Hand-over after the visit to the hobby brand. They sell model cars, aircraft and small robot kits, and want a micro digital hobby servo under their own label: a small actuator that turns a horn to the angle a receiver asks for. We make 200,000 a year.

**Work**
- Pull 2.5 kg on a 10 mm horn at stall (0.245 N m), from 4.8 V up.
- Turn at 375 degrees/s unloaded. Supply 4.8 to 6 V, at most 4.5 W.
- 180 degrees under control, 45 each way for pulses of 1 to 2 ms.
- Full pull comes in bursts of about a second; a third of it is held for minutes.
- Under 3 degrees of free play at the horn.
- Owners press horns on by thumb: 50 N straight down.

**Fit**
- Their bay leaves 29 by 14 mm for the body, 22 mm below the mounting face and 16 mm above it. Nothing rigid may pass 45 mm over the ends.
- Fixings lie on the long centre line, 35 mm apart, in 4.3 mm holes open outward by 2.2 mm.
- The output axis is 6.8 mm from the middle, towards the end where the lead leaves.
- Horns have the standard 25-tooth, 5.9 mm spline, 3.5 mm deep, and a 2.6 mm tapping screw.
- The lead reaches 200 mm and ends in a three-way JR plug for 0.64 mm square pins at 2.54 mm: ground, plus, signal. People pull on it.
- 17 g at most, lead included.

**Use**
- Dry weather only. Dealers renew worn drive parts with a screwdriver, without soldering.

**Our side**
We are a plastics moulder with hand assembly benches. The moulding shop won't promise broad housing walls under 0.9 mm, and the benches want parts that go in one way round.

---

**What the bay leaves me**

The bay gives 14 mm of width. I take a body of 28 by 13.2 mm, which leaves room for draft and a label. With 0.9 mm walls, the least our shop fills, anything that turns inside has about 11.4 mm across. That number governs the design more than the torque does.

The output must give 0.245 N m at 4.8 V and 375 degrees/s (6.5 rad/s) unloaded. A linkage on a 10 mm horn then pulls 24.5 N sideways at the top of the spline, and a thumb adds 50 N downwards at another time.

The motor can stand upright or lie along the case. Lying down, it needs a right-angle gear stage. Upright, its shaft is parallel to the output and plain spur gears do everything. A 10 mm can, 13 long, stands beside a 9.5 mm position sensor with 3.3 mm between them, just enough for a gear pin's seat. I choose upright, at the end away from the lead.

**A ratio between two limits**

I specify a coreless motor: 7 ohm, 21,500 rpm at 6 V, 2.2 mN m at stall. Its constant is (6 − 0.07) V / 2,251 rad/s = 2.63 mN m/A. I allow 0.5 ohm for lead, bridge and shunt, and 88% for each of four gear stages, 60% in all.

At 4.8 V the stalled motor takes 0.64 A, 0.01 A of it lost to its own friction. The torque needs a ratio of at least 0.245 / (0.00263 × 0.63 × 0.6) = 246. The motor runs free at 1,794 rad/s on 4.8 V, so the speed allows at most 1,794 / 6.55 = 274. The ratio must lie between.

Three stages of 8:50 would give 244, nearly enough. On 6.86 mm centres, though, each wheel has a pitch diameter of 11.8 mm and doesn't fit between the walls. Four stages do: 8:55, 12:44, 9:31 and 9:26, together 251:1.

They climb in a zigzag. Gears A and C turn on a fixed pin in the middle of the case, gear B idles on the output's axis, and the output gear sits above it. Three axes carry everything, and the stack is only 9.6 mm high.

Standard modules would put the axes 7.0 mm apart and the largest tips at 0.25 × 22.4 = 5.6 mm radius, 0.08 from a well of 5.68. Bore play, shaft bending and swelling could use that up. The teeth are moulded in eroded cavities and the motor pinion is drawn through a wire-cut die, so I'm not tied to standard cutters. I take modules 2% smaller: 0.196, 0.245, 0.343 and 0.392. The tips come to 5.49 and the gap to 0.19.

**Keeping the teeth whole**

At 6 V the controller limits the motor to 0.74 A, which gives 2.63 × 0.73 × 251 × 0.6 = 289 mN m, or 0.29 N m. The last mesh then carries 0.29 / 0.0051 = 57 N. I let the face widths grow with the load: 0.9, 1.0, 2.1 and 4.6 mm. Force over face times module is then about 30 MPa in each of the last three meshes. With the tooth form that means roughly 100 MPa at the roots, an estimate still to be tested. Acetal won't take that. 30% glass-filled nylon, which breaks at about 170 MPa in bending even when moist, should for a single pull. Its fatigue strength lies well under 100 MPa, so the brand must tell us how many full pulls it expects, and the last three meshes need wider faces if they don't last that long. The motor pinion's rim is only 0.28 mm thick round a press fit, so that one is brass.

The gear pin is 1.2 mm, held in the deck and in the top cover. Taking the last mesh's 63 N along the line of action as a point load, its bending moment is 63 × 7.0 × 2.5 / 9.5 = 116 N mm, or about 680 MPa. It is therefore bearing steel, cut to length, hardened and ground.

**One shaft for sensor, gear B and output**

A sensor geared off to one side would put tooth play inside the control loop. I put a potentiometer straight under the output instead. Its hardened 1.5 mm shaft runs up through the deck, serves as gear B's axle and ends in the output gear. Three crush ribs 0.05 high grip it there, so the reading follows the horn without slack. The potentiometer covers 220 degrees, more than the 200 between the stops.

A push on the horn must not reach the sensor. The output's hub comes down on gear B's thrust boss, and B on a boss of the deck, after 0.14 mm in all. The sensor's shaft floats 0.25. The smallest contact ring is 1.92 mm², so 50 N gives 26 MPa.

The output's upper bearing is a plain bush in the top cover, 6 mm across and 2.8 long. The linkage's pull puts 36 N on it. The last mesh adds 35 N if both push the same way: 71 / (6 × 2.8) = 4.2 MPa, or 5.0 at the 0.29 N m of 6 V. How fast the glass-filled journal wears the ABS, and so adds free play, is to be tested.

**A case in three layers**

The ears could belong to the middle case, but then every pull on the horn would cross a seam and the screws. I mould ears and output bush in one piece, the top cover. The middle case has a deck with the gears above and motor and sensor below. The bottom cover closes the electronics. All three are ABS, with 1.1 mm walls eased to 0.9 beside the wheels and half a degree of draft. Two keys with 0.02 mm of play a side hold the top cover in line with the deck, and with it the gear centres.

Four bought 1.4 × 22 screws go up through the lower two parts and reach 3.5 mm into the top cover, where they cut their own thread. Their heads stand 0.4 mm below the bottom face.

**Board and lead**

The board is 0.8 mm FR4, 22 by 10. It carries a controller, a 3.3 V regulator, a one-chip H-bridge rated 1.8 A and a shunt. Motor terminals and sensor pins pass straight through it, so neither needs wires. At 0.74 A the winding makes 0.74² × 7 = 3.8 W, which a can this size bears only briefly. After a second above a third of that current, the firmware eases down to the third and 0.43 W.

The lead is three bonded 1.2 mm wires. A soft TPE strain relief, moulded onto them, sits in a notch at the lower seam, with a flange inside and a collar outside. An arch of slack follows before the solder joints. The plug housing and crimped contacts are bought.

**Putting it together**

The pinion is pressed on the motor. Motor and potentiometer are glued in from below; a peg and a tab let each in one way round. The board, with its lead and a thermistor, is soldered over the five pins, with a dab of silicone-free heat paste between thermistor and can. The gear pin is pressed in, gears A, B and C drop on, and the output gear is pressed onto the sensor's flat with its lug midway. Then come grease, top cover, strain relief, bottom cover, screws and two die-cut labels. For a gear change the four screws come out, the top cover lifts off and the gears pull off upwards; nothing is unsoldered.

**Against the brief**

- Torque: 0.249 N m calculated at 4.8 V against 0.245. The margin is 2%, rests on the 60%, and is gone once the winding is 5 K warmer, as it is within one burst. Warm, the servo misses on these figures: the motor needs less resistance or the train a ratio nearer 274, and the result is to be tested.
- Speed: 410 degrees/s calculated against 375, to be tested.
- Power: 6 V × 0.75 A = 4.5 W, with no margin. It rests on the controller's current limit, so it is to be tested.
- Bursts and holding: full current lasts a second; a third of it then gives 0.094 N m against 0.082 needed. Enough on paper; the heat and the firmware are to be tested.
- Range: met mechanically, with stops 10 degrees past each end. The pulse scale is firmware, to be tested.
- Free play: about 2 degrees estimated against 3, to be tested.
- Thumb push: met, 26 MPa against about 100 for the moist nylon, and 7 against about 40 for the deck's ABS boss.
- Bay: met by the rigid parts. The body is 28.2 by 13.5 with draft and label, 19.7 below the mounting face and 14.3 above, 40.4 over the ears. The soft strain relief stands out another 5.3 at the lead's end and has to bend as the servo goes in. Its collar makes the length 29.5 against 29, so the fit is to be tried in their bay, and the collar thinned if it jams.
- Fixings, output position, spline and plug: met. The spline is 3.9 long.
- Lead: over 220 mm, met. Its hold against a pull is to be tested.
- Mass: about 15 g, met.
- Dry use: met, without seals.
- Worn parts: missed in part. The four moulded gears change without soldering; the motor with its pinion and the sensor are glued and soldered in. We therefore also supply the middle case as a spare, complete with gear pin, motor, sensor, board and lead, to which the dealer moves the gears and covers; that makes a worn motor a dearer repair, which the brand has yet to agree to. The grip of the crush ribs is to be tested, both pressing on and pulling off, and again on a second shaft, since a moved output gear brings ribs already flattened.
- Wall limit: met; the walls beside the wheels are at 0.9.
- One-way assembly: met for motor, sensor, board and covers. Gears A, B and C can be dropped on upside down, but then the next gear won't seat. Missed for the wires and labels: the board and the bench's holder for the plug need colour marks, the labels a cut corner and the case a mark to match. Which end of the pinion goes on first is left to the bench. A bore chamfered at one end would catch on the knurl when turned round, so the pinion's has a chamfer at both. Every servo gets its first power-up on a current-limited supply, then a commanded turn, to catch crossed wires.

These weak spots stay open. The teeth of the last two meshes go first in a crash; we must ask the brand whether spare gears are answer enough. The motor figures are near the most this can size gives, and are a purchase specification until samples are measured. The bores need ground core pins and gauging to hold 0.03 mm of play.

One I don't leave open: if the firmware fails to ease a stall, the winding overheats, and 3.8 W shut in an ABS case can burn a hand or start a fire. So a 3 mm thermistor stands on the board against the motor's can, and the bridge's enable pin gets its 3.3 V only through it. At about 80 °C its resistance leaps, and the bridge goes off without the firmware's help. The motor's 4.7 g take up about 2.1 J/K, so at 3.8 W the can needs half a minute or more to get there from 25 °C. Before release it is to be tested that it trips in time at a stall, as the can warms later than the winding, and never in the bursts and holding the brief asks for.

design.py (build123d, millimetres) builds the pieces and their assembly, and ends with product, the parts list, where each made piece names the folder of its shop programs. Its other words: bodies: what moves as one, the first standing still; joins: how the copies of a body hold; joints: a tree, each at 0 in the pose drawn; stops: copies that meet at the end of a range; couples: gears, screws, belts and cables; cables: drawn only; order: each copy with the way it comes from, and how far; show: about six seconds of the product at work; yearly: how many are made in a year; spec: the ratings, loads, sizes and flows of such a product; drives: what moves each axis; tools: tool points with their payload.

FILE: design.py
"""Micro digital servo of the 17 g class: three-part case, four spur stages, 25-tooth output spline."""

from collections import namedtuple
from math import atan, cos, degrees, hypot, pi, radians, sin, sqrt, tan

from build123d import *


# Case. Heights count from its bottom face; the lead leaves at +x.
CASE_L, CASE_W, CORNER_R = 28, 13.2, 0.8
LOWER_SEAM, UPPER_SEAM = 6.3, 19.3
WALL = 1.1
DRAFT = 0.5
LEAD_IN, INSIDE_R = 0.3, 0.35
EDGE_R, BLEND_R = 0.2, 0.4

# Axes
OUTPUT_X = 6.8
CENTRES = 6.86
PIN_X = OUTPUT_X - CENTRES

# Top cover
ROOF_Z, TOWER_Z, BOSS_Z, RING_Z, PIP_Z = 26.7, 29.5, 29.6, 29.7, 30.1
TOWER_CHAMFER = 0.6
BOSS_X, BOSS_D, BOSS_R, RING_D, PIP_D = -0.2, 7.8, 0.8, 8.7, 2.6
SLOPE_X, EAVES_Z, EAVES_R = -5.7, 24.8, 0.1  # the roof's side edges fall from here to the end wall
FIELD_X, FIELD_W, FIELD_TAPER = -12.3, 11.2, 24  # far end of the flat label field, and the lean of its facets
EAR_SPAN, EAR_T, EAR_R = 40.4, 1.6, 0.6
EAR_PITCH, EAR_HOLE_D, EAR_SLOT = 35, 4.3, 2.2  # mounting holes of the 17 g servo bay
CEILING_Z = TOWER_Z - 1.0
PIN_BOSS_D, PIN_FLOOR_Z, BUSH_D = 3.2, 29.2, 7.9
STOP_W, STOP_GAP = 1.2, 0.1
WHEEL_ROOM_R = 5.7  # the side walls are eased beside the wheels

# Case screws and their posts
SCREW_D, SCREW_L, SCREW_PITCH = 1.4, 22, 0.45
HEAD_D, HEAD_H = 2.9, 1.2
CROSS_L, CROSS_W, CROSS_DEPTH = 1.7, 0.4, 0.8
SCREW_DX, SCREW_DY = 24.8, 9.8
SEAT, SEAT_R, SEAT_DEPTH = 3.3, 1.4, 0.8
POST, TOP_POST = 3.6, 3.2  # from the outside of the walls
SCREW_HOLE_D, PILOT_D, PILOT_DEPTH = 1.55, 1.1, 4.2
LIFT = HEAD_H - SEAT_DEPTH  # the servo stands on its screw heads

# Bottom cover
BOTTOM_R = 0.4
DIMPLE_D, DIMPLE_DEPTH, GATE_D = 2.2, 0.4, 1.0
TAB_X, TAB_Y, TAB_L, TAB_T, TAB_H = 8.7, 4.4, 1.55, 0.95, 0.8
LEDGE_X, LEDGE_Y, END_LEDGE_X, LEDGE_GAP = 2.5, 4.2, -10.0, 0.05
RETAINER_W, RETAINER_Y = 1.6, 4.05
GATE_PAD_H = 0.2

# Middle case
DECK_Z, DECK_T, POT_DECK_T, POCKET_DEPTH = 17.3, 1.0, 1.6, 4.0
KEY_X, KEY_T, KEY_W, KEY_H, KEY_PLAY = 12.6, 0.9, 4.0, 0.8, 0.02
WELL_R, RIB_T, RIB_PLAY = 5.68, 1.1, 0.15
SEAM_CHAMFER = 0.05
CORING_D, CORING_Y, CORING_W, CORING_DEPTH = 2.8, 3.9, 1.2, 1.9
SHAFT_BOSS_D = 3.8
SEAT_PLAY, PILOT_PLAY = 0.12, 0.01  # of the glued pockets; of the seats that centre motor and pin
DECK_UNDER, POT_Z = DECK_Z - DECK_T, DECK_Z - POT_DECK_T

# Gear train, 251:1, from wire-cut cavities and a wire-cut drawing die; the modules are 2% under the standard ones, so that the wheels clear the side walls.
# Shift (the pinion's; the wheel's is its negative), addenda and dedendum are in modules
Stage = namedtuple("Stage", "module pinion wheel pressure_angle shift pinion_addendum pinion_dedendum wheel_addendum face")
STAGES = [Stage(0.196, 8, 55, 20, 0.55, 0.85, 1.35, 1.05, 0.9),
          Stage(0.245, 12, 44, 20, 0.45, 1.0, 1.2, 0.85, 1.0),
          Stage(0.343, 9, 31, 20, 0.4, 0.95, 1.18, 0.9, 2.1),
          Stage(0.392, 9, 26, 25, 0.3, 0.9, 1.3, 1.1, 4.6)]
BACKLASH, ROOT_CLEARANCE, ROOT_ROUND = 0.1, 0.2, 0.45  # in modules
RUN_PLAY = 0.03  # the bores are formed on ground core pins, and gauged to 0.01 either way
WHEEL_GAP, END_PLAY = 0.2, 0.07  # between wheels; at each of a shaft's three thrust faces
THRUST_D, THRUST_H = 2.4, 0.1  # inside the pinions' roots
WEB_GATE_R, WEB_GATE_D, WEB_DIMPLE_D, WEB_DIMPLE_DEPTH = 3.0, 0.6, 1.5, 0.15
PIN_D, PIN_L, PIN_SEAT, PIN_PRESS, PIN_CHAMFER = 1.2, 14, 2.3, 0.012, 0.15
*GEAR_Z, GEAR_TOP = [DECK_Z + WHEEL_GAP + sum(stage.face + WHEEL_GAP for stage in STAGES[:k]) for k in range(5)]  # undersides of the four wheels, and of what hangs from the roof
MOTOR_X = PIN_X - STAGES[0].module * (STAGES[0].pinion + STAGES[0].wheel) / 2

# Output gear; its spline is the standard 25T servo spline
SPLINE_TEETH, SPLINE_D, SPLINE_ROOT_D, SPLINE_LAND, SPLINE_Z = 25, 5.9, 5.5, 0.18, 33.6
JOURNAL_D, JOURNAL_PLAY, SHOULDER_D = 6.0, 0.07, 8.4  # the moulds hold the bush to 0.03 and the journal to 0.02 either way
HORN_HOLE_D, HORN_HOLE_DEPTH = 2.1, 5.0  # for a 2.6 tapping screw
TRAVEL, OVERTRAVEL = 90, 10  # the controller's range each way from the middle, and on to the stops
LUG_ANGLE = 3 * 360 / STAGES[3].wheel  # three pitches that never mesh
LUG_R = 5.4
RECESS_D, RECESS_DEPTH = 6.6, 3.0
SOCKET_DEPTH, SOCKET_ROUND, SOCKET_GAP, SOCKET_PLAY = 5.2, 2.6, 0.4, 0.02
CRUSH_R, CRUSH_H, CRUSH_PITCH = 0.2, 0.05, 0.8  # the ribs that grip the potentiometer's shaft

# Motor, a coreless 1013 can
MOTOR_D, MOTOR_L, MOTOR_SHAFT_D, MOTOR_PLAY = 10, 13, 0.7, 0.01
MOTOR_BOSS_D, MOTOR_BOSS_H, MOTOR_TAIL_D, MOTOR_TAIL_H = 3.6, 0.9, 3.0, 0.4
PEG_X, PEG_D, PEG_H, PEG_PLAY = -3.6, 1.0, 0.6, 0.04  # the locating hole in its face, and the deck's peg
TERMINAL_D, TERMINAL_PITCH = 0.7, 7.2
CUP_D, CUP_L, CUP_T, CUP_FLOOR, CUP_Z, AIR_GAP = 8.6, 9.6, 0.4, 0.8, -10.8, 0.15
UNIT_PLAY = 0.06  # inside the bought units
KNURL_D, KNURL_GROOVES, KNURL_DEPTH, KNURL_L = 0.76, 8, 0.08, 1.4
PINION_L, PINION_Z, PINION_CHAMFER = 2.0, DECK_Z + 0.05, 0.1

# Potentiometer, with three long pins in a row beside the lead's way
POT_D, POT_H, POT_TAB_W, POT_TAB_L = 9.5, 4.2, 5.2, 1.0
POT_SHAFT_D, POT_FLAT, POT_FLOAT = 1.5, 1.15, 0.25  # the shaft floats on the wiper's spring
POT_PIN_Y, POT_PIN_PITCH, POT_PIN_D = 2.6, 2.0, 0.6

# Control board, parts facing down
BOARD_EDGE = [(-11, 1.6), (-7.6, 5), (4.6, 5), (5.75, 3.85), (9.85, 3.85), (11, 2.7)]  # one half
BOARD_T, BOARD_TOP = 0.8, DECK_UNDER - MOTOR_L
HOLE_PLAY, PIN_STANDOUT = 0.3, 0.8  # round what passes through it, and how far pins stand out to be soldered
LEAD_PAD_PITCH, LEAD_HOLE_D = 2.0, 0.7

# Thermistor of the temperature cut-out; it stands on the board, 0.05 from the motor's can
THERMISTOR_X, THERMISTOR_Y, THERMISTOR_D, THERMISTOR_H = -0.7, 3.5, 3.0, 4.0
THERMISTOR_PITCH, THERMISTOR_LEAD_D = 1.6, 0.4

# Strain relief (width, height) and lead
LEAD_Z, WIRE_D = 5.2, 1.2
COLLAR, COLLAR_T, COLLAR_R, COLLAR_EDGE_R = (6.2, 3.7), 1.2, 0.7, 0.15
SLEEVE_ROOT, SLEEVE_TIP, SLEEVE_OUT = (5.8, 3.3), (5.0, 2.8), 5.3
LEAD_GRIP, NECK_SQUEEZE = 0.2, 0.2  # the melt squeezes the ribbon, and the closed case the neck
PASSAGE = (3 * WIRE_D - LEAD_GRIP, WIRE_D - LEAD_GRIP)
NECK, FLANGE, FLANGE_T, NECK_PLAY = (5.0, 2.8), (5.8, 3.9), 0.9, 0.03
LOOP_X, LOOP_R, LOOP_RISE = CASE_L / 2 - WALL - FLANGE_T, 3 * WIRE_D, 60  # an arch with 5 of slack, from the flange to the board
LEAD_PAD_X = round(LOOP_X - LOOP_R * (2 * sin(radians(LOOP_RISE)) + 1), 1)

# JR plug: three ways at 2.54 for 0.64 square pins
PLUG_L, PLUG_W, PLUG_T, PLUG_PITCH = 14, 7.9, 2.6, 2.54
PLUG_GRIP_L, PLUG_STEP, PLUG_KEY = 4.5, 0.1, 0.5
PLUG_CAVITY, PLUG_FLOOR, PLUG_FUNNEL, FUNNEL_ANGLE = 1.7, 0.7, 1.5, 25
WINDOW_X, WINDOW_L, LATCH_W, LATCH_L, LATCH_BARB = 4.7, 5.9, 1.0, 3.3, 0.35
CONTACT, CONTACT_T, CRIMP_X, CRIMP_L = 1.6, 0.2, 2.0, 2.0
PLUG_AT, PLUG_TURN = (-5, -31.5, 3.3), (9, -35, -54)

# Way of the red wire from the strain relief to the plug: x, y, z and the roll of the ribbon
LEAD_WAY = [(23.3, 0.6, 5.7, -20), (25, 6, 5.6, -65), (21.5, 22.5, 7, -95), (14.5, 42.5, 10.5, -120), (2, 64, 15.5, -150), (-13.5, 79.5, 22, -170), (-24.5, 76, 23, -135),
            (-29, 62.5, 21.5, -100), (-30.5, 46.5, 19.5, -80), (-28.5, 26, 16.5, -60), (-25, 3.5, 10.5, -35), (-18, -13, 5.5, -10), (-11.5, -23.5, 3, 20)]

# Labels, without their print
LABEL_T, LABEL_R = 0.1, 0.5
SIDE_LABEL, TOP_LABEL, TOP_LABEL_X = (26.4, 12.6), (7.4, 10.2), -8.3

ON_FLOOR = (Align.CENTER, Align.CENTER, Align.MIN)
HANGING = (Align.CENTER, Align.CENTER, Align.MAX)


def lean(height):
    """How far a drafted wall moves over that height."""
    return height * tan(radians(DRAFT))


def polar(radius, angle):
    return radius * cos(radians(angle)), radius * sin(radians(angle))


def drafted(outline, start, end, angle=DRAFT, radius=0):
    """The outline, drawn from one height to the other and narrowing on the way; radius rounds the far end."""
    base = Plane((0, 0, start), z_dir=(0, 0, end - start))
    with BuildPart() as prism:
        extrude(Pos(Z=start) * outline, amount=abs(end - start), dir=base.z_dir)
        draft(prism.faces() - prism.faces().filter_by(Axis.Z), base, angle)
        if radius:
            fillet(prism.edges().group_by(Axis(base.origin, base.z_dir))[-1], radius)
    return prism.part


def socket(diameter, depth, lead_in=LEAD_IN):
    """A blind hole along -z with a chamfered mouth."""
    with BuildPart(mode=Mode.PRIVATE) as hole:
        Cylinder(diameter / 2, depth, align=HANGING)
        Cone(diameter / 2, diameter / 2 + lead_in, lead_in, align=HANGING)
    return hole.part


def case_outline(grow=0):
    with BuildSketch() as outline:
        RectangleRounded(CASE_L + 2 * grow, CASE_W + 2 * grow, CORNER_R + grow)
    return outline.sketch


def room_outline(post=POST, inset=0):
    """The inside of the case at a seam, with a screw post in each corner"""
    with BuildSketch() as room:
        Rectangle(CASE_L - 2 * (WALL + inset), CASE_W - 2 * (WALL + inset))
        with GridLocations(CASE_L, CASE_W, 2, 2):
            RectangleRounded(2 * (post + inset), 2 * (post + inset), post + inset - (CASE_L - SCREW_DX) / 2, mode=Mode.SUBTRACT)
        fillet(room.edges().filter_by(GeomType.LINE).sort_by(SortBy.LENGTH)[-4:].vertices(), INSIDE_R)
    return room.sketch


def screw_places():
    return GridLocations(SCREW_DX, SCREW_DY, 2, 2)


def end_keys(play=0):
    """Where the middle case's two keys stand in the top cover"""
    with BuildSketch() as keys:
        with GridLocations(2 * KEY_X + KEY_T, 0, 2, 1):
            Rectangle(KEY_T + 2 * play, KEY_W + 2 * play)
    return keys.sketch


def wall_rib(x, width, start, end=CASE_W / 2 - WALL / 2):
    """The outline of a rib on the +y wall, from y = start into the wall or to y = end"""
    with BuildSketch() as rib:
        with Locations((x, start)):
            Rectangle(width, end - start, align=(Align.CENTER, Align.MIN))
    return rib.sketch


def lead_notch(seam):
    """The notch that the strain relief's neck lies in, for the case part that starts at this height."""
    with BuildPart() as notch:
        with Locations((CASE_L / 2 - WALL / 2, 0, LEAD_Z - seam)):
            Box(2 * WALL, NECK[0], NECK[1] - NECK_SQUEEZE)
    return notch.part


def above_roof(inset=0):
    """What lies above the top cover's low roof, outside (inset 0) or inside (inset WALL)."""
    roof, eaves, step = ROOF_Z - UPPER_SEAM - inset, EAVES_Z - UPPER_SEAM - inset, BOSS_X + inset
    sky, end = PIP_Z - UPPER_SEAM, -CASE_L / 2
    wide = CASE_W / 2 - EDGE_R
    spread = (roof - eaves) * tan(radians(FIELD_TAPER)) - inset * tan(radians(45 - FIELD_TAPER / 2))
    with BuildPart() as above:
        with BuildSketch(Plane.XZ):
            Polygon((end, eaves), (SLOPE_X, roof), (step, roof), (step + lean(sky - roof), sky), (end, sky), align=None)
        extrude(amount=CASE_W, both=True)
        with BuildSketch(mode=Mode.PRIVATE) as field:
            Polygon((FIELD_X, FIELD_W / 2), (FIELD_X, -FIELD_W / 2), (SLOPE_X, -wide), (BOSS_X - WALL, -wide), (BOSS_X - WALL, wide), (SLOPE_X, wide), align=None)
            offset(amount=spread, kind=Kind.INTERSECTION)
        add(drafted(field.sketch, eaves, roof, FIELD_TAPER), mode=Mode.SUBTRACT)
    return above.part


def gear_room():
    """The hollow of the top cover, with the pin's boss, the output's bush and the two stops hanging into it"""
    ceiling, gear_top = CEILING_Z - UPPER_SEAM, GEAR_TOP - UPPER_SEAM
    with BuildPart() as room:
        add(drafted(room_outline(TOP_POST), 0, ceiling, radius=LEAD_IN))
        add(above_roof(WALL), mode=Mode.SUBTRACT)
        with Locations((BOSS_X, 0, 0)):
            Cone(BOSS_D / 2 - WALL + lean(ceiling), BOSS_D / 2 - WALL, ceiling, align=ON_FLOOR)
        for x, height in ((PIN_X, GEAR_Z[3] + WHEEL_GAP - UPPER_SEAM), (OUTPUT_X, ceiling)):
            with Locations((x, 0, 0)):
                Cone(WHEEL_ROOM_R, WHEEL_ROOM_R - lean(height), height, align=ON_FLOOR)
        with BuildSketch(Plane.XY.offset(gear_top)):
            with Locations((PIN_X, 0)):
                Circle(PIN_BOSS_D / 2)
            with Locations((OUTPUT_X, 0)):
                Circle(BUSH_D / 2)
                Rectangle(CASE_W, STOP_W, TRAVEL + OVERTRAVEL + LUG_ANGLE / 2, align=Align.MIN)
            mirror(about=Plane.XZ)
        extrude(amount=ceiling - gear_top, mode=Mode.SUBTRACT)
    return room.part


def make_top_cover():
    """Origin: middle of the rim, level with the underside of the ears."""
    roof, tower, boss, ring, pip = (z - UPPER_SEAM for z in (ROOF_Z, TOWER_Z, BOSS_Z, RING_Z, PIP_Z))
    ceiling, gear_top = CEILING_Z - UPPER_SEAM, GEAR_TOP - UPPER_SEAM
    with BuildPart() as cover:
        # Tower and low roof
        add(drafted(case_outline(), 0, tower))
        chamfer(cover.edges().group_by(Axis.Z)[-1], TOWER_CHAMFER)
        fillet(cover.edges().group_by(Axis.Z)[-3], BLEND_R)
        add(above_roof(), mode=Mode.SUBTRACT)
        eaves = cover.edges().filter_by_position(Axis.Z, EAVES_Z - UPPER_SEAM, roof + EDGE_R).filter_by(lambda e: e.bounding_box().min.Z > EAR_T)
        fillet(eaves.filter_by(lambda e: abs((e @ 0.5).Y) > CASE_W / 2 - EAVES_R or (e @ 0.5).X < EDGE_R * 2 - CASE_L / 2), EAVES_R)
        fillet(cover.faces().filter_by(lambda f: f.normal_at().X < -0.99 and f.center().Z > roof)[0].edges().filter_by(lambda e: e.center().Z > roof + EDGE_R), EDGE_R)
        # Round boss over the last pinion, with the pip over the pin
        with BuildPart() as dome:
            with Locations((BOSS_X, 0, roof)):
                Cone(BOSS_D / 2 + lean(boss - roof), BOSS_D / 2, boss - roof, align=ON_FLOOR)
            fillet(dome.edges().sort_by(Axis.Z)[-1], BOSS_R)
        with Locations((BOSS_X, 0, boss)):
            Cylinder(PIP_D / 2, pip - boss, align=ON_FLOOR)
        fillet(cover.edges().sort_by(Axis.Z)[-1], LEAD_IN)
        with Locations((OUTPUT_X, 0, tower)):
            Cylinder(RING_D / 2, ring - tower, align=ON_FLOOR)
        # Slotted ears
        with BuildSketch(mode=Mode.PRIVATE) as ears:
            RectangleRounded(EAR_SPAN, CASE_W, EAR_R)
            with GridLocations(EAR_PITCH, 0, 2, 1):
                Circle(EAR_HOLE_D / 2, mode=Mode.SUBTRACT)
            with GridLocations(EAR_SPAN, 0, 2, 1):
                Rectangle(EAR_SPAN - EAR_PITCH, EAR_SLOT, mode=Mode.SUBTRACT)
            fillet(ears.vertices().filter_by(lambda v: abs(v.X) > EAR_SPAN / 2 - EDGE_R and abs(v.Y) < EAR_SLOT), BLEND_R)
        add(drafted(ears.sketch, 0, EAR_T, radius=EDGE_R))
        # Gear room, output bearing, pin socket, key seats and screw pilots
        add(gear_room(), mode=Mode.SUBTRACT)
        with Locations(Location((OUTPUT_X, 0, gear_top), (180, 0, 0))):
            add(socket(JOURNAL_D + JOURNAL_PLAY, ring - gear_top), mode=Mode.SUBTRACT)
        with Locations(Location((PIN_X, 0, gear_top), (180, 0, 0))):
            add(socket(PIN_D + PILOT_PLAY, PIN_FLOOR_Z - GEAR_TOP, PIN_CHAMFER), mode=Mode.SUBTRACT)
        extrude(end_keys(KEY_PLAY), amount=KEY_H + STOP_GAP, mode=Mode.SUBTRACT)
        with Locations(Location((0, 0, 0), (180, 0, 0))), screw_places():
            add(socket(PILOT_D, PILOT_DEPTH, EDGE_R), mode=Mode.SUBTRACT)
    return cover.part


def make_middle_case():
    """Origin: middle of the lower rim."""
    height, deck, floor, pot_seat, board = (z - LOWER_SEAM for z in (UPPER_SEAM, DECK_UNDER, DECK_Z, POT_Z, BOARD_TOP))
    under_a, under_b = (z - END_PLAY - LOWER_SEAM for z in GEAR_Z[:2])
    bulkhead = deck - POCKET_DEPTH
    with BuildPart() as case:
        add(drafted(case_outline(lean(height)), 0, height))
        chamfer(case.edges().group_by(Axis.Z)[-1], SEAM_CHAMFER)
        # Well for the first two wheels, and a key at each end that locates the top cover
        add(drafted(room_outline(), height, floor), mode=Mode.SUBTRACT)
        with Locations((PIN_X, 0, floor), (OUTPUT_X, 0, floor)):
            Cone(WELL_R, WELL_R + lean(height - floor), height - floor, align=ON_FLOOR, mode=Mode.SUBTRACT)
        extrude(end_keys().moved(Pos(Z=floor)), amount=height + KEY_H - floor)
        chamfer(case.edges().group_by(Axis.Z)[-1], LEAD_IN)
        # A pad carries gear A; a boss guides the potentiometer's shaft, and carries gear B and through it a push on the horn
        with Locations((PIN_X, 0, floor)):
            Cylinder(THRUST_D / 2, under_a - floor, align=ON_FLOOR)
        with BuildSketch(Plane.XY.offset(floor)):
            with Locations((OUTPUT_X, 0)):
                Circle(SHAFT_BOSS_D / 2)
            with Locations((PIN_X, 0)):
                Circle(WELL_R, mode=Mode.SUBTRACT)
        extrude(amount=under_b - floor)
        # Room for the lead, and pockets for motor and potentiometer
        add(drafted(room_outline(), 0, bulkhead), mode=Mode.SUBTRACT)
        for x, diameter, seat, way in ((MOTOR_X, MOTOR_D, deck, -1), (OUTPUT_X, POT_D, pot_seat, 1)):
            radius, end = (diameter + SEAT_PLAY) / 2 + lean(seat - bulkhead), way * (CASE_L / 2 - WALL - EDGE_R)
            with BuildSketch(mode=Mode.PRIVATE) as pocket:
                with Locations((x, 0)):
                    Circle(radius)
                with Locations(((x + end) / 2, 0)):
                    Rectangle(abs(end - x), POT_TAB_W + 2 * SEAT_PLAY)
            add(drafted(pocket.sketch, bulkhead, seat), mode=Mode.SUBTRACT)
            with Locations((x, 0, bulkhead)):
                Cone(radius + LEAD_IN, radius - LEAD_IN, 2 * LEAD_IN, align=ON_FLOOR, mode=Mode.SUBTRACT)
        # The partition is cored out
        partition_x = (MOTOR_X + MOTOR_D / 2 + OUTPUT_X - POT_D / 2) / 2
        with Locations((partition_x, 0, bulkhead)):
            with GridLocations(0, 2 * CORING_Y, 1, 2):
                Cone(CORING_D / 2, CORING_D / 2 - 2 * lean(POCKET_DEPTH), POCKET_DEPTH, align=ON_FLOOR, mode=Mode.SUBTRACT)
            Box(CORING_W, 2 * CORING_Y, CORING_DEPTH, align=ON_FLOOR, mode=Mode.SUBTRACT)
        # A peg clocks the motor, so that its terminals meet the board one way round only
        with BuildPart() as peg:
            with Locations((MOTOR_X + PEG_X, 0, deck)):
                Cylinder(PEG_D / 2, PEG_H, align=HANGING)
            chamfer(peg.edges().sort_by(Axis.Z)[0], EDGE_R)
        # Two ribs reach down past the rim as the board's seat
        with BuildPart() as rib:
            add(drafted(wall_rib(LEDGE_X, RIB_T + 2 * lean(bulkhead), LEDGE_Y - lean(bulkhead)), bulkhead, 0))
            add(drafted(wall_rib(LEDGE_X, RIB_T, LEDGE_Y, CASE_W / 2 - WALL - RIB_PLAY), 0, board))
            chamfer(rib.edges().group_by(Axis.Z)[0].sort_by(Axis.Y)[-1], LEAD_IN)
            mirror(about=Plane.XZ)
        # Seats of the three shafts in the deck; the motor is centred by its bearing boss
        for x, diameter, seat in ((MOTOR_X, MOTOR_BOSS_D + PILOT_PLAY, deck), (OUTPUT_X, POT_SHAFT_D + RUN_PLAY, pot_seat)):
            with Locations(Location((x, 0, seat), (180, 0, 0))):
                add(socket(diameter, under_b - seat), mode=Mode.SUBTRACT)
        with Locations((PIN_X, 0, under_a)):
            add(socket(PIN_D - PIN_PRESS, PIN_SEAT + under_a - floor, EDGE_R), mode=Mode.SUBTRACT)
        with screw_places():
            Cone(SCREW_HOLE_D / 2 + lean(height), SCREW_HOLE_D / 2, height, align=ON_FLOOR, mode=Mode.SUBTRACT)
        add(lead_notch(LOWER_SEAM), mode=Mode.SUBTRACT)
    return case.part


def make_bottom_cover():
    """Origin: middle of the bottom face."""
    with BuildPart() as cover:
        add(drafted(case_outline(), LOWER_SEAM, 0, radius=BOTTOM_R))
        # Tray; its floor rises over the screw seats and the gate
        with BuildPart(mode=Mode.SUBTRACT):
            add(drafted(room_outline(), LOWER_SEAM, WALL, radius=LEAD_IN))
            with BuildSketch():
                with GridLocations(CASE_L, CASE_W, 2, 2):
                    RectangleRounded(2 * (SEAT + WALL), 2 * (SEAT + WALL), SEAT_R + WALL)
            extrude(amount=SEAT_DEPTH + WALL, mode=Mode.SUBTRACT)
            with Locations((0, 0, WALL)):
                Cone(DIMPLE_D / 2 + WALL, DIMPLE_D / 2 + WALL / 2, GATE_PAD_H, align=ON_FLOOR, mode=Mode.SUBTRACT)
        # Four tabs beside the posts locate the middle case
        with BuildPart() as corner:
            with BuildSketch(mode=Mode.PRIVATE) as pad:
                with Locations((TAB_X, TAB_Y)):
                    Rectangle(CASE_L / 2 - POST + WALL / 2 - TAB_X, CASE_W / 2 - WALL / 2 - TAB_Y, align=Align.MIN)
            add(drafted(pad.sketch, WALL, LOWER_SEAM))
            with Locations((TAB_X + lean(LOWER_SEAM - WALL), TAB_Y + lean(LOWER_SEAM - WALL), LOWER_SEAM)):
                Box(TAB_L, TAB_T, TAB_H, align=Align.MIN)
            chamfer(corner.edges().group_by(Axis.Z)[-1], EDGE_R)
            mirror(about=Plane.XZ)
            mirror(about=Plane.YZ)
        # Three ledges trap the board under the motor and the middle case's ribs, and two retainers stand under the potentiometer
        under_board = BOARD_TOP - BOARD_T - LEDGE_GAP
        with BuildPart() as side:
            add(drafted(wall_rib(LEDGE_X, RIB_T, LEDGE_Y), WALL, under_board))
            add(drafted(wall_rib(OUTPUT_X, RETAINER_W + 2 * lean(LOWER_SEAM - WALL), RETAINER_Y - lean(LOWER_SEAM - WALL)), WALL, LOWER_SEAM))
            add(drafted(wall_rib(OUTPUT_X, RETAINER_W, RETAINER_Y, CASE_W / 2 - WALL - RIB_PLAY), LOWER_SEAM, POT_Z - POT_H - LEDGE_GAP))
            chamfer(side.edges().group_by(Axis.Z)[-1].sort_by(Axis.Y)[-1], LEAD_IN)
            mirror(about=Plane.XZ)
        with BuildSketch(mode=Mode.PRIVATE) as ledge:
            with Locations((END_LEDGE_X, 0)):
                Rectangle(END_LEDGE_X + CASE_L / 2 - WALL / 2, RIB_T, align=(Align.MAX, Align.CENTER))
        add(drafted(ledge.sketch, WALL, under_board))
        # Screw seats and holes
        with BuildSketch():
            with GridLocations(CASE_L, CASE_W, 2, 2):
                RectangleRounded(2 * SEAT, 2 * SEAT, SEAT_R)
        extrude(amount=SEAT_DEPTH, mode=Mode.SUBTRACT)
        fillet(cover.edges().group_by(Axis.Z)[0].filter_by(lambda e: abs(e.center().X) > CASE_L / 2 - SEAT - EDGE_R and abs(e.center().Y) > CASE_W / 2 - SEAT - EDGE_R), EDGE_R)
        with screw_places():
            Cone(SCREW_HOLE_D / 2, SCREW_HOLE_D / 2 + lean(LOWER_SEAM), LOWER_SEAM, align=ON_FLOOR, mode=Mode.SUBTRACT)
        # Dimple round the gate's stub
        with BuildSketch():
            Circle(DIMPLE_D / 2)
            Circle(GATE_D / 2, mode=Mode.SUBTRACT)
        extrude(amount=DIMPLE_DEPTH, mode=Mode.SUBTRACT)
        add(lead_notch(0), mode=Mode.SUBTRACT)
    return cover.part


def involute_teeth(stage, teeth, shift, addendum, dedendum, first):
    """A spur gear's outline with fully rounded roots, the middle of a tooth at the angle first."""
    pressure = radians(stage.pressure_angle)
    base = stage.module * teeth / 2 * cos(pressure)
    root, tip = (stage.module * (teeth / 2 + shift + rise) for rise in (-dedendum, addendum))
    at_base = (pi / 2 + 2 * shift * tan(pressure) - BACKLASH / 2) / teeth + tan(pressure) - pressure
    low, high = (sqrt(max(radius / base, 1) ** 2 - 1) for radius in (root + stage.module * ROOT_ROUND, tip))
    rolls = [low + (high - low) * share for share in (0, 0.3, 0.55, 0.8, 1)]

    def flank(middle, side):
        return [polar(base * hypot(1, roll), middle + side * degrees(at_base - roll + atan(roll))) for roll in rolls]

    with BuildSketch() as gear:
        with BuildLine():
            for k in range(teeth):
                middle = first + k * 360 / teeth
                rising, falling = flank(middle, -1), flank(middle, 1)
                for points in (rising[:3], rising[2:], falling[:3], falling[2:]):
                    ThreePointArc(*points)
                ThreePointArc(rising[-1], polar(tip, middle), falling[-1])
                ThreePointArc(falling[0], polar(root, middle + 180 / teeth), flank(middle + 360 / teeth, -1)[0])
        make_face()
    return gear.sketch


def pinion_outline(stage, toward):
    """The pinion of a stage, a tooth pointing toward its wheel."""
    return involute_teeth(stage, stage.pinion, stage.shift, stage.pinion_addendum, stage.pinion_dedendum, toward)


def wheel_outline(stage, toward):
    """The wheel of a stage, a gap pointing toward its pinion."""
    return involute_teeth(stage, stage.wheel, -stage.shift, stage.wheel_addendum, stage.pinion_addendum + ROOT_CLEARANCE, toward + 180 / stage.wheel)


def web_gates():
    return PolarLocations(WEB_GATE_R, 3)


def compound_gear(driven, driving, shaft_d, driven_from, drives_toward):
    """The wheel of one stage and the pinion of the next, running free on a shaft"""
    height = driven.face + driving.face + 2 * WHEEL_GAP - END_PLAY
    with BuildPart() as gear:
        extrude(wheel_outline(driven, driven_from), amount=driven.face, dir=(0, 0, 1))
        extrude(pinion_outline(driving, drives_toward), amount=height - THRUST_H, dir=(0, 0, 1))
        # Thrust boss and bore
        Cylinder(THRUST_D / 2, height, align=ON_FLOOR)
        with Locations(Rot(X=180)):
            add(socket(shaft_d + RUN_PLAY, height, PIN_CHAMFER), mode=Mode.SUBTRACT)
        # Three pin gates break off in dimples of the web, where nothing runs
        with BuildSketch():
            with web_gates():
                Circle(WEB_DIMPLE_D / 2)
                Circle(WEB_GATE_D / 2, mode=Mode.SUBTRACT)
        extrude(amount=WEB_DIMPLE_DEPTH, mode=Mode.SUBTRACT)
    return gear.part


def make_gear_a():
    return compound_gear(STAGES[0], STAGES[1], PIN_D, 180, 0)


def make_gear_b():
    return compound_gear(STAGES[1], STAGES[2], POT_SHAFT_D, 180, 180)


def make_gear_c():
    return compound_gear(STAGES[2], STAGES[3], PIN_D, 0, 0)


def flatted(diameter, across):
    """A round with one flat, which faces +x."""
    with BuildSketch() as section:
        Circle(diameter / 2)
        with Locations((across, 0)):
            Rectangle(diameter, diameter, mode=Mode.SUBTRACT)
    return section.sketch


def make_output_gear():
    """Origin: underside of the wheel."""
    wheel_top = STAGES[3].face
    shoulder, lug, journal, top = (z - GEAR_Z[3] for z in (GEAR_TOP - END_PLAY, CEILING_Z - STOP_GAP - END_PLAY, RING_Z, SPLINE_Z))
    with BuildPart() as gear:
        # Wheel, cored from below, with the stop lug that runs round the cover's bush
        extrude(wheel_outline(STAGES[3], 180), amount=wheel_top, dir=(0, 0, 1))
        with Locations(Rot(Z=-LUG_ANGLE / 2)):
            Cylinder(LUG_R, lug, LUG_ANGLE, align=None)
        with Locations((0, 0, wheel_top)):
            Cylinder(BUSH_D / 2 + STOP_GAP, lug - wheel_top, align=ON_FLOOR, mode=Mode.SUBTRACT)
        Cylinder(RECESS_D / 2, RECESS_DEPTH, align=ON_FLOOR, mode=Mode.SUBTRACT)
        Cylinder(POT_SHAFT_D / 2 + WALL, RECESS_DEPTH, align=ON_FLOOR)
        # Thrust shoulder and journal
        with Locations((0, 0, wheel_top)):
            Cylinder(SHOULDER_D / 2, shoulder - wheel_top, align=ON_FLOOR)
            Cylinder(JOURNAL_D / 2, journal - wheel_top, align=ON_FLOOR)
        # Spline
        with BuildPart() as spline:
            with Locations((0, 0, journal)):
                Cylinder(SPLINE_D / 2, top - journal, align=ON_FLOOR)
            chamfer(spline.edges().sort_by(Axis.Z)[-1], EDGE_R)
            gap = 180 / SPLINE_TEETH - degrees(SPLINE_LAND / SPLINE_D)
            with BuildSketch(Plane.XY.offset(journal)):
                with PolarLocations(0, SPLINE_TEETH):
                    Polygon(polar(SPLINE_ROOT_D / 2, -gap / 4), polar(SPLINE_D / 2, -gap), (JOURNAL_D / 2, 0), polar(SPLINE_D / 2, gap), polar(SPLINE_ROOT_D / 2, gap / 4), align=None)
            extrude(amount=top - journal, mode=Mode.SUBTRACT)
        with Locations((0, 0, top)):
            add(socket(HORN_HOLE_D, HORN_HOLE_DEPTH, EDGE_R), mode=Mode.SUBTRACT)
        # Socket for the potentiometer's shaft: round at the mouth, flatted beyond, deeper than the shaft reaches.
        # Two crush ribs on the flat and one opposite grip the shaft, so that the sensor follows without play
        with BuildSketch():
            add(flatted(POT_SHAFT_D, POT_FLAT))
            with Locations((POT_FLAT - POT_SHAFT_D / 2 + CRUSH_R - CRUSH_H, 0)), GridLocations(0, CRUSH_PITCH, 1, 2):
                Circle(CRUSH_R, mode=Mode.SUBTRACT)
            with Locations((CRUSH_H - CRUSH_R - POT_SHAFT_D / 2, 0)):
                Circle(CRUSH_R, mode=Mode.SUBTRACT)
        extrude(amount=SOCKET_DEPTH + SOCKET_GAP, mode=Mode.SUBTRACT)
        with Locations(Rot(X=180)):
            add(socket(POT_SHAFT_D + SOCKET_PLAY, SOCKET_ROUND + SOCKET_GAP, PIN_CHAMFER), mode=Mode.SUBTRACT)
    return gear.part


def make_motor_pinion():
    """Cut from brass pinion wire, and pressed flush onto the knurled end of the motor's shaft, whose tail stands on an anvil"""
    with BuildPart() as pinion:
        extrude(pinion_outline(STAGES[0], 0), amount=PINION_L, dir=(0, 0, 1))
        with Locations(Rot(X=180)):
            add(socket(MOTOR_SHAFT_D, PINION_L, PINION_CHAMFER), mode=Mode.SUBTRACT)
        # The other end is chamfered too, so that either can go first
        with Locations((0, 0, PINION_L)):
            Cone(MOTOR_SHAFT_D / 2, MOTOR_SHAFT_D / 2 + PINION_CHAMFER, PINION_CHAMFER, align=HANGING, mode=Mode.SUBTRACT)
    return pinion.part


def make_gear_pin():
    """Hardened and ground; caught between the floors of two blind holes"""
    with BuildPart() as pin:
        Cylinder(PIN_D / 2, PIN_L, align=ON_FLOOR)
        chamfer(pin.edges().filter_by(GeomType.CIRCLE), PIN_CHAMFER)
    return pin.part


def winding_cup(gap=0):
    """The coreless winding, which turns round the fixed magnet; with a gap, the room that it turns in."""
    with BuildPart() as cup:
        with Locations((0, 0, CUP_Z - gap)):
            Cylinder(CUP_D / 2 + gap, CUP_L + 2 * gap, align=ON_FLOOR)
        with Locations((0, 0, CUP_Z + CUP_FLOOR + gap)):
            Cylinder(CUP_D / 2 - CUP_T - gap, CUP_L, align=ON_FLOOR, mode=Mode.SUBTRACT)
    return cup.part


def make_motor():
    """Can with its magnet, bearing bosses, locating hole, and both terminals in its plastic end cap. Origin: middle of the front face"""
    with BuildPart() as motor:
        Cylinder(MOTOR_D / 2, MOTOR_L, align=HANGING)
        fillet(motor.edges().filter_by(GeomType.CIRCLE), LEAD_IN)
        Cylinder(MOTOR_BOSS_D / 2, MOTOR_BOSS_H, align=ON_FLOOR)
        with Locations((0, 0, -MOTOR_L)):
            Cylinder(MOTOR_TAIL_D / 2, MOTOR_TAIL_H, align=HANGING)
            with GridLocations(0, TERMINAL_PITCH, 1, 2):
                Cylinder(TERMINAL_D / 2, BOARD_T + PIN_STANDOUT, align=HANGING)
        chamfer(motor.edges().group_by(Axis.Z)[0], EDGE_R)
        with Locations((PEG_X, 0, 0)):
            Cylinder((PEG_D + PEG_PLAY) / 2, PEG_H + EDGE_R, align=HANGING, mode=Mode.SUBTRACT)
        add(winding_cup(AIR_GAP), mode=Mode.SUBTRACT)
        with Locations((0, 0, MOTOR_BOSS_H)):
            Cylinder((MOTOR_SHAFT_D + MOTOR_PLAY) / 2, MOTOR_BOSS_H + MOTOR_L + MOTOR_TAIL_H, align=HANGING, mode=Mode.SUBTRACT)
    return motor.part


def make_motor_rotor():
    """Shaft and winding. Origin as the motor's"""
    tip = PINION_Z + PINION_L - DECK_UNDER
    with BuildPart() as rotor:
        with Locations((0, 0, tip)):
            Cylinder(MOTOR_SHAFT_D / 2, tip + MOTOR_L + MOTOR_TAIL_H - UNIT_PLAY, align=HANGING)
        chamfer(rotor.edges().sort_by(Axis.Z)[-1], PINION_CHAMFER)
        # Straight knurl
        with BuildSketch(Plane.XY.offset(tip - (PINION_L + KNURL_L) / 2)):
            Circle(KNURL_D / 2)
        extrude(amount=KNURL_L)
        with BuildSketch(Plane.XY.offset(tip - (PINION_L + KNURL_L) / 2)):
            with PolarLocations(KNURL_D / 2 + KNURL_DEPTH, KNURL_GROOVES):
                RegularPolygon(2 * KNURL_DEPTH, 4)
        extrude(amount=KNURL_L, mode=Mode.SUBTRACT)
        add(winding_cup())
    return rotor.part


def make_potentiometer():
    """Body with its locating tab and three pins. Origin: middle of the face under the deck"""
    with BuildPart() as pot:
        with BuildSketch():
            Circle(POT_D / 2)
            with Locations((POT_D / 2, 0)):
                Rectangle(2 * POT_TAB_L, POT_TAB_W)
        extrude(amount=-POT_H)
        with Locations((0, POT_PIN_Y, 0)), GridLocations(POT_PIN_PITCH, 0, 3, 1):
            Cylinder(POT_PIN_D / 2, POT_Z - BOARD_TOP + BOARD_T + PIN_STANDOUT, align=HANGING)
        chamfer(pot.edges().group_by(Axis.Z)[0], EDGE_R)
        Cylinder((POT_SHAFT_D + UNIT_PLAY) / 2, POT_H - WALL + POT_FLOAT, align=HANGING, mode=Mode.SUBTRACT)
    return pot.part


def make_potentiometer_shaft():
    """Hardened, as it carries gear B and steadies the output gear; the deck guides it more closely than its own bush. Origin as the potentiometer's"""
    shoulder = GEAR_Z[3] + SOCKET_ROUND - POT_Z
    with BuildPart() as shaft:
        with Locations((0, 0, shoulder)):
            Cylinder(POT_SHAFT_D / 2, shoulder + POT_H - WALL, align=HANGING)
        extrude(flatted(POT_SHAFT_D, POT_FLAT).moved(Pos(Z=shoulder)), amount=SOCKET_DEPTH - SOCKET_ROUND)
        chamfer(shaft.edges().group_by(Axis.Z)[-1], PIN_CHAMFER)
    return shaft.part


def make_control_board():
    """The bare board, parts side up"""
    with BuildPart() as board:
        with BuildSketch():
            Polygon(*[(x, -y) for x, y in BOARD_EDGE], *BOARD_EDGE[::-1], align=None)
            with Locations((MOTOR_X, 0)):
                Circle((MOTOR_TAIL_D + HOLE_PLAY) / 2, mode=Mode.SUBTRACT)
                with GridLocations(0, TERMINAL_PITCH, 1, 2):
                    Circle((TERMINAL_D + HOLE_PLAY) / 2, mode=Mode.SUBTRACT)
            with Locations((OUTPUT_X, -POT_PIN_Y)), GridLocations(POT_PIN_PITCH, 0, 3, 1):
                Circle((POT_PIN_D + HOLE_PLAY) / 2, mode=Mode.SUBTRACT)
            with Locations((LEAD_PAD_X, 0)), GridLocations(0, LEAD_PAD_PITCH, 1, 3):
                Circle(LEAD_HOLE_D / 2, mode=Mode.SUBTRACT)
            with Locations((THERMISTOR_X, -THERMISTOR_Y)), GridLocations(THERMISTOR_PITCH, 0, 2, 1):
                Circle((THERMISTOR_LEAD_D + HOLE_PLAY) / 2, mode=Mode.SUBTRACT)
        extrude(amount=BOARD_T)
    return board.part


def make_thermistor():
    """Sleeved bead with two leads. Origin: middle of its underside, on the board"""
    with BuildPart() as thermistor:
        Cylinder(THERMISTOR_D / 2, THERMISTOR_H, align=ON_FLOOR)
        fillet(thermistor.edges().sort_by(Axis.Z)[-1], BLEND_R)
        with GridLocations(THERMISTOR_PITCH, 0, 2, 1):
            Cylinder(THERMISTOR_LEAD_D / 2, BOARD_T + PIN_STANDOUT, align=HANGING)
    return thermistor.part


def make_strain_relief():
    """Moulded onto the lead, in a grade that bonds to its PVC. Origin: where the lead crosses the outside of the case; it leaves along +x."""
    outside, inside = lean(UPPER_SEAM - LOWER_SEAM) + NECK_PLAY, -WALL - 2 * NECK_PLAY
    with BuildPart() as relief:
        with BuildSketch(Plane.YZ.offset(outside)):
            RectangleRounded(*COLLAR, COLLAR_R)
        extrude(amount=COLLAR_T)
        fillet(relief.edges().group_by(Axis.X)[0] + relief.edges().group_by(Axis.X)[-1], COLLAR_EDGE_R)
        for x, section in ((outside + COLLAR_T, SLEEVE_ROOT), (SLEEVE_OUT, SLEEVE_TIP)):
            with BuildSketch(Plane.YZ.offset(x)):
                RectangleRounded(*section, COLLAR_R)
        loft()
        fillet(relief.edges().group_by(Axis.X)[-1], BLEND_R)
        # Neck and inner flange
        with BuildSketch(Plane.YZ.offset(inside)):
            RectangleRounded(*NECK, LEAD_IN)
        extrude(amount=outside - inside)
        with BuildSketch(Plane.YZ.offset(inside)):
            RectangleRounded(*FLANGE, COLLAR_R)
        extrude(amount=-FLANGE_T)
        with BuildSketch(Plane.YZ):
            SlotOverall(*PASSAGE)
        extrude(amount=SLEEVE_OUT, both=True, mode=Mode.SUBTRACT)
    return relief.part


def make_case_screw():
    """Origin: underside of the head."""
    with BuildPart() as screw:
        Cylinder(HEAD_D / 2, HEAD_H, align=ON_FLOOR)
        fillet(screw.edges().sort_by(Axis.Z)[-1], HEAD_H * 0.6)
        Cylinder(SCREW_D / 2, SCREW_L, align=HANGING)
        chamfer(screw.edges().sort_by(Axis.Z)[0], LEAD_IN)
        for plane in (Plane.XZ, Plane.YZ):
            with BuildSketch(plane):
                Polygon((-CROSS_L / 2, HEAD_H), (-CROSS_W / 2, HEAD_H - CROSS_DEPTH), (CROSS_W / 2, HEAD_H - CROSS_DEPTH), (CROSS_L / 2, HEAD_H), align=None)
            extrude(amount=CROSS_W / 2, both=True, mode=Mode.SUBTRACT)
    return screw.part


def make_plug_housing():
    """Origin: middle of the rear face; it plugs in along +x, latches up."""
    half = PLUG_CAVITY / 2
    with BuildPart() as plug:
        with BuildSketch(Plane.YZ):
            Rectangle(PLUG_W, PLUG_T)
        extrude(amount=PLUG_GRIP_L)
        with BuildSketch(Plane.YZ) as nose:
            with Locations((0, PLUG_STEP)):
                Rectangle(PLUG_W - 2 * PLUG_STEP, PLUG_T - 2 * PLUG_STEP)
            chamfer(nose.vertices().group_by(Axis.Y)[0], PLUG_KEY)
        extrude(amount=PLUG_L)
        chamfer(plug.edges().group_by(Axis.X)[-1], PLUG_STEP)
        # Three cavities, each with a funnel for its pin
        with BuildSketch(Plane.YZ):
            with GridLocations(PLUG_PITCH, 0, 3, 1):
                Rectangle(PLUG_CAVITY, PLUG_CAVITY)
        extrude(amount=PLUG_L - PLUG_FLOOR, mode=Mode.SUBTRACT)
        with BuildSketch(mode=Mode.PRIVATE) as mouth:
            Rectangle(PLUG_FUNNEL, PLUG_FUNNEL)
        with Locations(Rot(Y=90)), GridLocations(0, PLUG_PITCH, 1, 3):
            add(drafted(mouth.sketch, PLUG_L, PLUG_L - PLUG_FLOOR, FUNNEL_ANGLE), mode=Mode.SUBTRACT)
        # Windows, and the latch that springs in behind each contact
        with Locations((WINDOW_X + WINDOW_L / 2, 0, half)), GridLocations(0, PLUG_PITCH, 1, 3):
            Box(WINDOW_L, PLUG_CAVITY, PLUG_T, align=ON_FLOOR, mode=Mode.SUBTRACT)
        tip = WINDOW_X + LATCH_L
        for way in (-1, 0, 1):
            with BuildSketch(Plane.XZ.offset(way * PLUG_PITCH)):
                Polygon((WINDOW_X, half), (tip - LATCH_L / 2, half), (tip, half - LATCH_BARB), (tip, PLUG_T / 2), (WINDOW_X, PLUG_T / 2), align=None)
            extrude(amount=LATCH_W / 2, both=True)
    return plug.part


def make_plug_contact():
    """Box socket, channel and crimp barrel. Origin as the housing's"""
    box_x, bore = WINDOW_X + LATCH_L + UNIT_PLAY, CONTACT - 2 * CONTACT_T
    with BuildPart() as contact:
        with BuildSketch(Plane.YZ.offset(CRIMP_X)):
            RectangleRounded(CONTACT, CONTACT, 1.5 * CONTACT_T)
            Rectangle(bore, bore, mode=Mode.SUBTRACT)
        extrude(amount=PLUG_L - PLUG_FLOOR - UNIT_PLAY - CRIMP_X)
        with Locations((CRIMP_X + CRIMP_L, 0, 0)):
            Box(box_x - CRIMP_X - CRIMP_L, CONTACT, CONTACT, align=(Align.MIN, Align.CENTER, Align.MIN), mode=Mode.SUBTRACT)
    return contact.part


def label(size):
    with BuildPart() as film:
        with BuildSketch():
            RectangleRounded(*size, LABEL_R)
        extrude(amount=LABEL_T)
    return film.part


def make_side_label():
    return label(SIDE_LABEL)


def make_top_label():
    return label(TOP_LABEL)


def at(x, y, z):
    """A point of the case, in the product's frame."""
    return x, y, z + LIFT


PLUG = Location(PLUG_AT, PLUG_TURN)
PLUG_AXIS = tuple(Plane(PLUG).x_dir)

def lead_wire(way):
    """Board to plug, for the black (-1), red (0) or white (1) wire."""
    out, rise = (1, 0, 0), radians(LOOP_RISE)
    crest_x, crest_z = LOOP_X - 2 * LOOP_R * sin(rise), LEAD_Z + 2 * LOOP_R * (1 - cos(rise))
    points = [(at(LEAD_PAD_X, way * LEAD_PAD_PITCH, BOARD_TOP), (0, 0, 1)),
              (at(LEAD_PAD_X, way * LEAD_PAD_PITCH, crest_z - LOOP_R), (0, 0, 1)),
              (at(crest_x, way * WIRE_D, crest_z), out),
              (at((crest_x + LOOP_X) / 2, way * WIRE_D, (crest_z + LEAD_Z) / 2), (cos(rise), 0, -sin(rise))),
              (at(LOOP_X, way * WIRE_D, LEAD_Z), out),
              (at(CASE_L / 2 + SLEEVE_OUT, way * WIRE_D, LEAD_Z), out)]
    middle = [Vector(at(CASE_L / 2 + SLEEVE_OUT, 0, LEAD_Z)), *(Vector(row[:3]) for row in LEAD_WAY), Vector(PLUG_AT)]
    for before, here, after, row in zip(middle, middle[1:], middle[2:], LEAD_WAY):
        along = ((here - before).normalized() + (after - here).normalized()).normalized()
        across = Vector(0, 0, 1).cross(along).normalized().rotate(Axis((0, 0, 0), along), row[3])
        points.append((tuple(here + across * way * WIRE_D), tuple(along)))
    points += [(tuple((PLUG * Pos(x, way * PLUG_PITCH)).position), PLUG_AXIS) for x in (0, CRIMP_X + CRIMP_L)]
    return [["case", point, direction] for point, direction in points]


if __name__ == "__main__":
    case_screw, plug_contact = make_case_screw(), make_plug_contact()
    side_label_y = -CASE_W / 2 - lean(UPPER_SEAM - LOWER_SEAM) / 2
    assembly = Compound(children=[
        Location(at(0, 0, LOWER_SEAM)) * make_middle_case(),  # Middle case-1
        Location(at(0, 0, UPPER_SEAM)) * make_top_cover(),  # Top cover-1
        Location(at(0, 0, 0)) * make_bottom_cover(),  # Bottom cover-1
        *[place * Location(at(0, 0, SEAT_DEPTH), (180, 0, 0)) * case_screw for place in screw_places()],  # Case screw
        Location(at(MOTOR_X, 0, DECK_UNDER)) * make_motor(),  # Motor-1
        Location(at(MOTOR_X, 0, DECK_UNDER)) * make_motor_rotor(),  # Motor rotor-1
        Location(at(MOTOR_X, 0, PINION_Z)) * make_motor_pinion(),  # Motor pinion-1
        Location(at(PIN_X, 0, DECK_Z - PIN_SEAT)) * make_gear_pin(),  # Gear pin-1
        Location(at(PIN_X, 0, GEAR_Z[0])) * make_gear_a(),  # Gear A-1
        Location(at(OUTPUT_X, 0, GEAR_Z[1])) * make_gear_b(),  # Gear B-1
        Location(at(PIN_X, 0, GEAR_Z[2])) * make_gear_c(),  # Gear C-1
        Location(at(OUTPUT_X, 0, GEAR_Z[3])) * make_output_gear(),  # Output gear-1
        Location(at(OUTPUT_X, 0, POT_Z)) * make_potentiometer(),  # Potentiometer-1
        Location(at(OUTPUT_X, 0, POT_Z)) * make_potentiometer_shaft(),  # Potentiometer shaft-1
        Location(at(0, 0, BOARD_TOP), (180, 0, 0)) * make_control_board(),  # Control board-1
        Location(at(THERMISTOR_X, THERMISTOR_Y, BOARD_TOP)) * make_thermistor(),  # Thermistor-1
        Location(at(CASE_L / 2, 0, LEAD_Z)) * make_strain_relief(),  # Strain relief-1
        PLUG * make_plug_housing(),  # Plug housing-1
        *[PLUG * place * plug_contact for place in GridLocations(0, PLUG_PITCH, 1, 3)],  # Plug contact
        Location(at(0, side_label_y, (LOWER_SEAM + UPPER_SEAM) / 2), (90 - DRAFT, 0, 0)) * make_side_label(),  # Side label-1
        Location(at(TOP_LABEL_X, 0, ROOF_Z)) * make_top_label(),  # Top label-1
    ])

UP, DOWN = [0, 0, 1], [0, 0, -1]
MOTOR = "coreless DC motor 1013, 6 V, 7 ohm, 21500 rpm, 2.2 mN m stall, knurled 0.7 mm shaft"
POTENTIOMETER = "servo potentiometer 5 kohm, carbon, 220 degrees, long board pins, 1.5 mm D shaft of hardened stainless steel"
RATIOS = [-stage.wheel / stage.pinion for stage in STAGES]

product = {
    "name": "Micro digital servo, 17 g class",
    "yearly": 200000,
    "pieces": {
        "Top cover": {"folder": "top_cover", "material": "ABS", "finish": "black plastic"},
        "Middle case": {"folder": "middle_case", "material": "ABS", "finish": "black plastic"},
        "Bottom cover": {"folder": "bottom_cover", "material": "ABS", "finish": "black plastic"},
        "Output gear": {"folder": "output_gear", "material": "PA6-GF30", "finish": "white plastic"},
        "Gear A": {"folder": "gear_a", "material": "PA6-GF30", "finish": "white plastic"},
        "Gear B": {"folder": "gear_b", "material": "PA6-GF30", "finish": "white plastic"},
        "Gear C": {"folder": "gear_c", "material": "PA6-GF30", "finish": "white plastic"},
        "Motor pinion": {"folder": "motor_pinion", "material": "brass C360", "finish": "brass"},
        "Gear pin": {"folder": "gear_pin", "material": "bearing steel 100Cr6", "finish": "steel"},
        "Control board": {"folder": "control_board", "material": "FR4", "finish": "green plastic"},
        "Strain relief": {"folder": "strain_relief", "material": "TPE", "finish": "black rubber"},
        "Side label": {"folder": "side_label", "material": "PET", "finish": "black plastic"},
        "Top label": {"folder": "top_label", "material": "PET", "finish": "black plastic"},
        "Motor": {"bought": MOTOR, "material": "steel", "finish": "zinc steel", "grams": 4.0},
        "Motor rotor": {"bought": MOTOR, "material": "copper", "finish": "copper", "grams": 0.7},
        "Potentiometer": {"bought": POTENTIOMETER, "material": "PBT-GF30", "finish": "green plastic", "grams": 0.8},
        "Potentiometer shaft": {"bought": POTENTIOMETER, "material": "stainless steel 420", "finish": "steel", "grams": 0.2},
        "Case screw": {"bought": "pan head tapping screw 1.4 x 22, cross recess", "material": "steel", "finish": "blackened steel", "grams": 0.28,
                       "threads": [{"male": True, "d": SCREW_D, "pitch": -SCREW_PITCH, "from": [0, 0, 0], "to": [0, 0, -SCREW_L]}]},
        "Thermistor": {"bought": "PTC thermistor, switching at 80 degrees C, 3 mm bead in a PET sleeve, two 0.4 mm leads", "material": "PET", "finish": "white plastic", "grams": 0.1},
        "Plug housing": {"bought": "JR servo plug housing, 3 ways at 2.54", "material": "PA6", "finish": "black plastic", "grams": 0.2},
        "Plug contact": {"bought": "crimp socket contact for 0.64 square pins, 3 A", "material": "phosphor bronze", "finish": "gold", "grams": 0.07},
    },
    "bodies": {
        "case": ["Middle case-1"],
        "output": ["Output gear-1", "Potentiometer shaft-1"],
        "gear C": ["Gear C-1"],
        "gear B": ["Gear B-1"],
        "gear A": ["Gear A-1"],
        "rotor": ["Motor rotor-1", "Motor pinion-1"],
    },
    "joins": [
        ["Motor-1", "Middle case-1", "glue"],
        ["Potentiometer-1", "Middle case-1", "glue"],
        ["Gear pin-1", "Middle case-1", "press"],
        ["Motor pinion-1", "Motor rotor-1", "press"],  # on the knurl
        ["Output gear-1", "Potentiometer shaft-1", "press"],  # on the crush ribs
        ["Control board-1", "Motor-1", "solder"],
        ["Control board-1", "Potentiometer-1", "solder"],
        ["Thermistor-1", "Control board-1", "solder"],
        ["Side label-1", "Middle case-1", "glue"],  # self-adhesive
        ["Top label-1", "Top cover-1", "glue"],  # self-adhesive
        *[[f"Plug contact-{k}", "Plug housing-1", "snap"] for k in (1, 2, 3)],
    ],
    "joints": [
        {"name": "output", "type": "hinge", "on": "case", "moves": "output", "at": at(OUTPUT_X, 0, TOWER_Z), "axis": UP, "range": [-TRAVEL, TRAVEL]},
        {"name": "gear C", "type": "hinge", "on": "case", "moves": "gear C", "at": at(PIN_X, 0, GEAR_Z[3]), "axis": UP},
        {"name": "gear B", "type": "hinge", "on": "case", "moves": "gear B", "at": at(OUTPUT_X, 0, GEAR_Z[2]), "axis": UP},
        {"name": "gear A", "type": "hinge", "on": "case", "moves": "gear A", "at": at(PIN_X, 0, GEAR_Z[1]), "axis": UP},
        {"name": "rotor", "type": "hinge", "on": "case", "moves": "rotor", "at": at(MOTOR_X, 0, DECK_UNDER), "axis": UP},
    ],
    "stops": [{"joint": "output", "at": end, "between": ["Output gear-1", "Top cover-1"]} for end in (-TRAVEL - OVERTRAVEL, TRAVEL + OVERTRAVEL)],
    # The motor drives the train, which is greased; the ratios are counted from the output
    "couples": [
        {"follows": "gear C", "drive": "output", "ratio": RATIOS[3], "between": ["Gear C-1", "Output gear-1"]},
        {"follows": "gear B", "drive": "gear C", "ratio": RATIOS[2], "between": ["Gear B-1", "Gear C-1"]},
        {"follows": "gear A", "drive": "gear B", "ratio": RATIOS[1], "between": ["Gear A-1", "Gear B-1"]},
        {"follows": "rotor", "drive": "gear A", "ratio": RATIOS[0], "between": ["Motor pinion-1", "Gear A-1"]},
    ],
    # Rated torque and speed hold from 4.8 V; the peak is reached at 6 V, where the controller limits the motor to 0.74 A.
    # After a second over a third of that current, the controller eases down to the third, which the winding bears for long.
    # Both ratings are stall torques and the speed is unloaded, as servos are sold
    "drives": [{"joint": "output", "by": ["Motor-1", "Motor rotor-1"], "rated": 0.245, "peak": 0.29, "speed": 375, "brake": False}],
    # The payload pulls sideways on the user's horn, 10 mm from this point; its torque stands under "spec"
    "tools": [{"on": "Output gear-1", "at": at(OUTPUT_X, 0, SPLINE_Z), "payload_kg": 2.5}],
    # Supply rail: 4.8 to 6 V, 0.75 A stalled, from the receiver by the red and black wires to J1; it feeds bridge U3 and regulator U2.
    # Logic rail: 3.3 V, 10 mA, from U2 to controller U1, the bridge's logic and the potentiometer.
    # Motor: bridge U3 (1.8 A, to 11 V, with its own dead time and cut-outs); its two terminals are soldered into J2. Shunt R3 gives its current to the controller.
    # Temperature cut-out: the bridge's enable pin gets its 3.3 V only through the thermistor, and a resistor pulls it down; a hot motor switches the bridge off, whatever the controller does.
    # Potentiometer: its three pins are soldered into J3, the wiper to the controller's analogue input.
    # Command pulse: 3.3 to 5 V, by the white wire and J1 to the controller's timer input. There is no brake or stop circuit.
    "cables": [{"d": WIRE_D, "finish": f"{colour} plastic", "through": lead_wire(way)} for way, colour in ((-1, "black"), (0, "red"), (1, "white"))],
    # The lead, with its strain relief and crimped contacts, is soldered to the board before that goes onto the five pins, and so is the thermistor;
    # relief and plug hang on it until their steps
    "order": [
        {"put": ["Middle case-1"]},
        {"group": "motor", "steps": [{"put": ["Motor-1", "Motor rotor-1"]}, {"put": ["Motor pinion-1"], "from": UP, "travel": 5}]},
        {"put": ["@motor"], "from": DOWN, "travel": 20},
        {"put": ["Potentiometer-1", "Potentiometer shaft-1"], "from": DOWN, "travel": 25},
        {"group": "board", "steps": [{"put": ["Control board-1"]}, {"put": ["Thermistor-1"], "from": UP, "travel": 5}]},
        {"put": ["@board"], "from": DOWN, "travel": 8},
        {"put": ["Gear pin-1"], "from": UP, "travel": 12},
        {"put": ["Gear A-1"], "from": UP, "travel": 12},
        {"put": ["Gear B-1"], "from": UP, "travel": 12},
        {"put": ["Gear C-1"], "from": UP, "travel": 12},
        {"put": ["Output gear-1"], "from": UP, "travel": 12},
        {"put": ["Top cover-1"], "from": UP, "travel": 18},
        {"put": ["Strain relief-1"], "from": DOWN, "travel": 8},
        {"put": ["Bottom cover-1"], "from": DOWN, "travel": 10},
        {"put": [f"Case screw-{k}" for k in (1, 4, 2, 3)], "from": DOWN, "travel": 25},
        {"group": "plug", "steps": [{"put": ["Plug housing-1"]}, {"put": [f"Plug contact-{k}" for k in (1, 2, 3)], "from": [-v for v in PLUG_AXIS], "travel": 15}]},
        {"put": ["@plug"], "from": UP, "travel": 10},
        {"put": ["Side label-1"], "from": [0, -1, 0], "travel": 5},
        {"put": ["Top label-1"], "from": UP, "travel": 8},
    ],
    "show": [
        {"move": {"output": 45}, "seconds": 0.8},
        {"move": {"output": -45}, "seconds": 1.2},
        {"move": {"output": TRAVEL}, "seconds": 1.4},
        {"move": {"output": -TRAVEL}, "seconds": 1.7},
        {"move": {"output": 0}, "seconds": 0.9},
    ],
    "spec": {"grams": 15, "volts": 6, "watts": 4.5, "loads": [
        {"joint": "output", "newton_metres": 0.245},
        {"on": "Output gear-1", "newtons": 24.5, "way": [0, 1, 0], "at": at(OUTPUT_X, 0, SPLINE_Z)},  # the linkage's pull at stall
        {"on": "Output gear-1", "newtons": 50, "way": DOWN, "at": at(OUTPUT_X, 0, SPLINE_Z)},  # a thumb pressing the horn on
    ]},
}
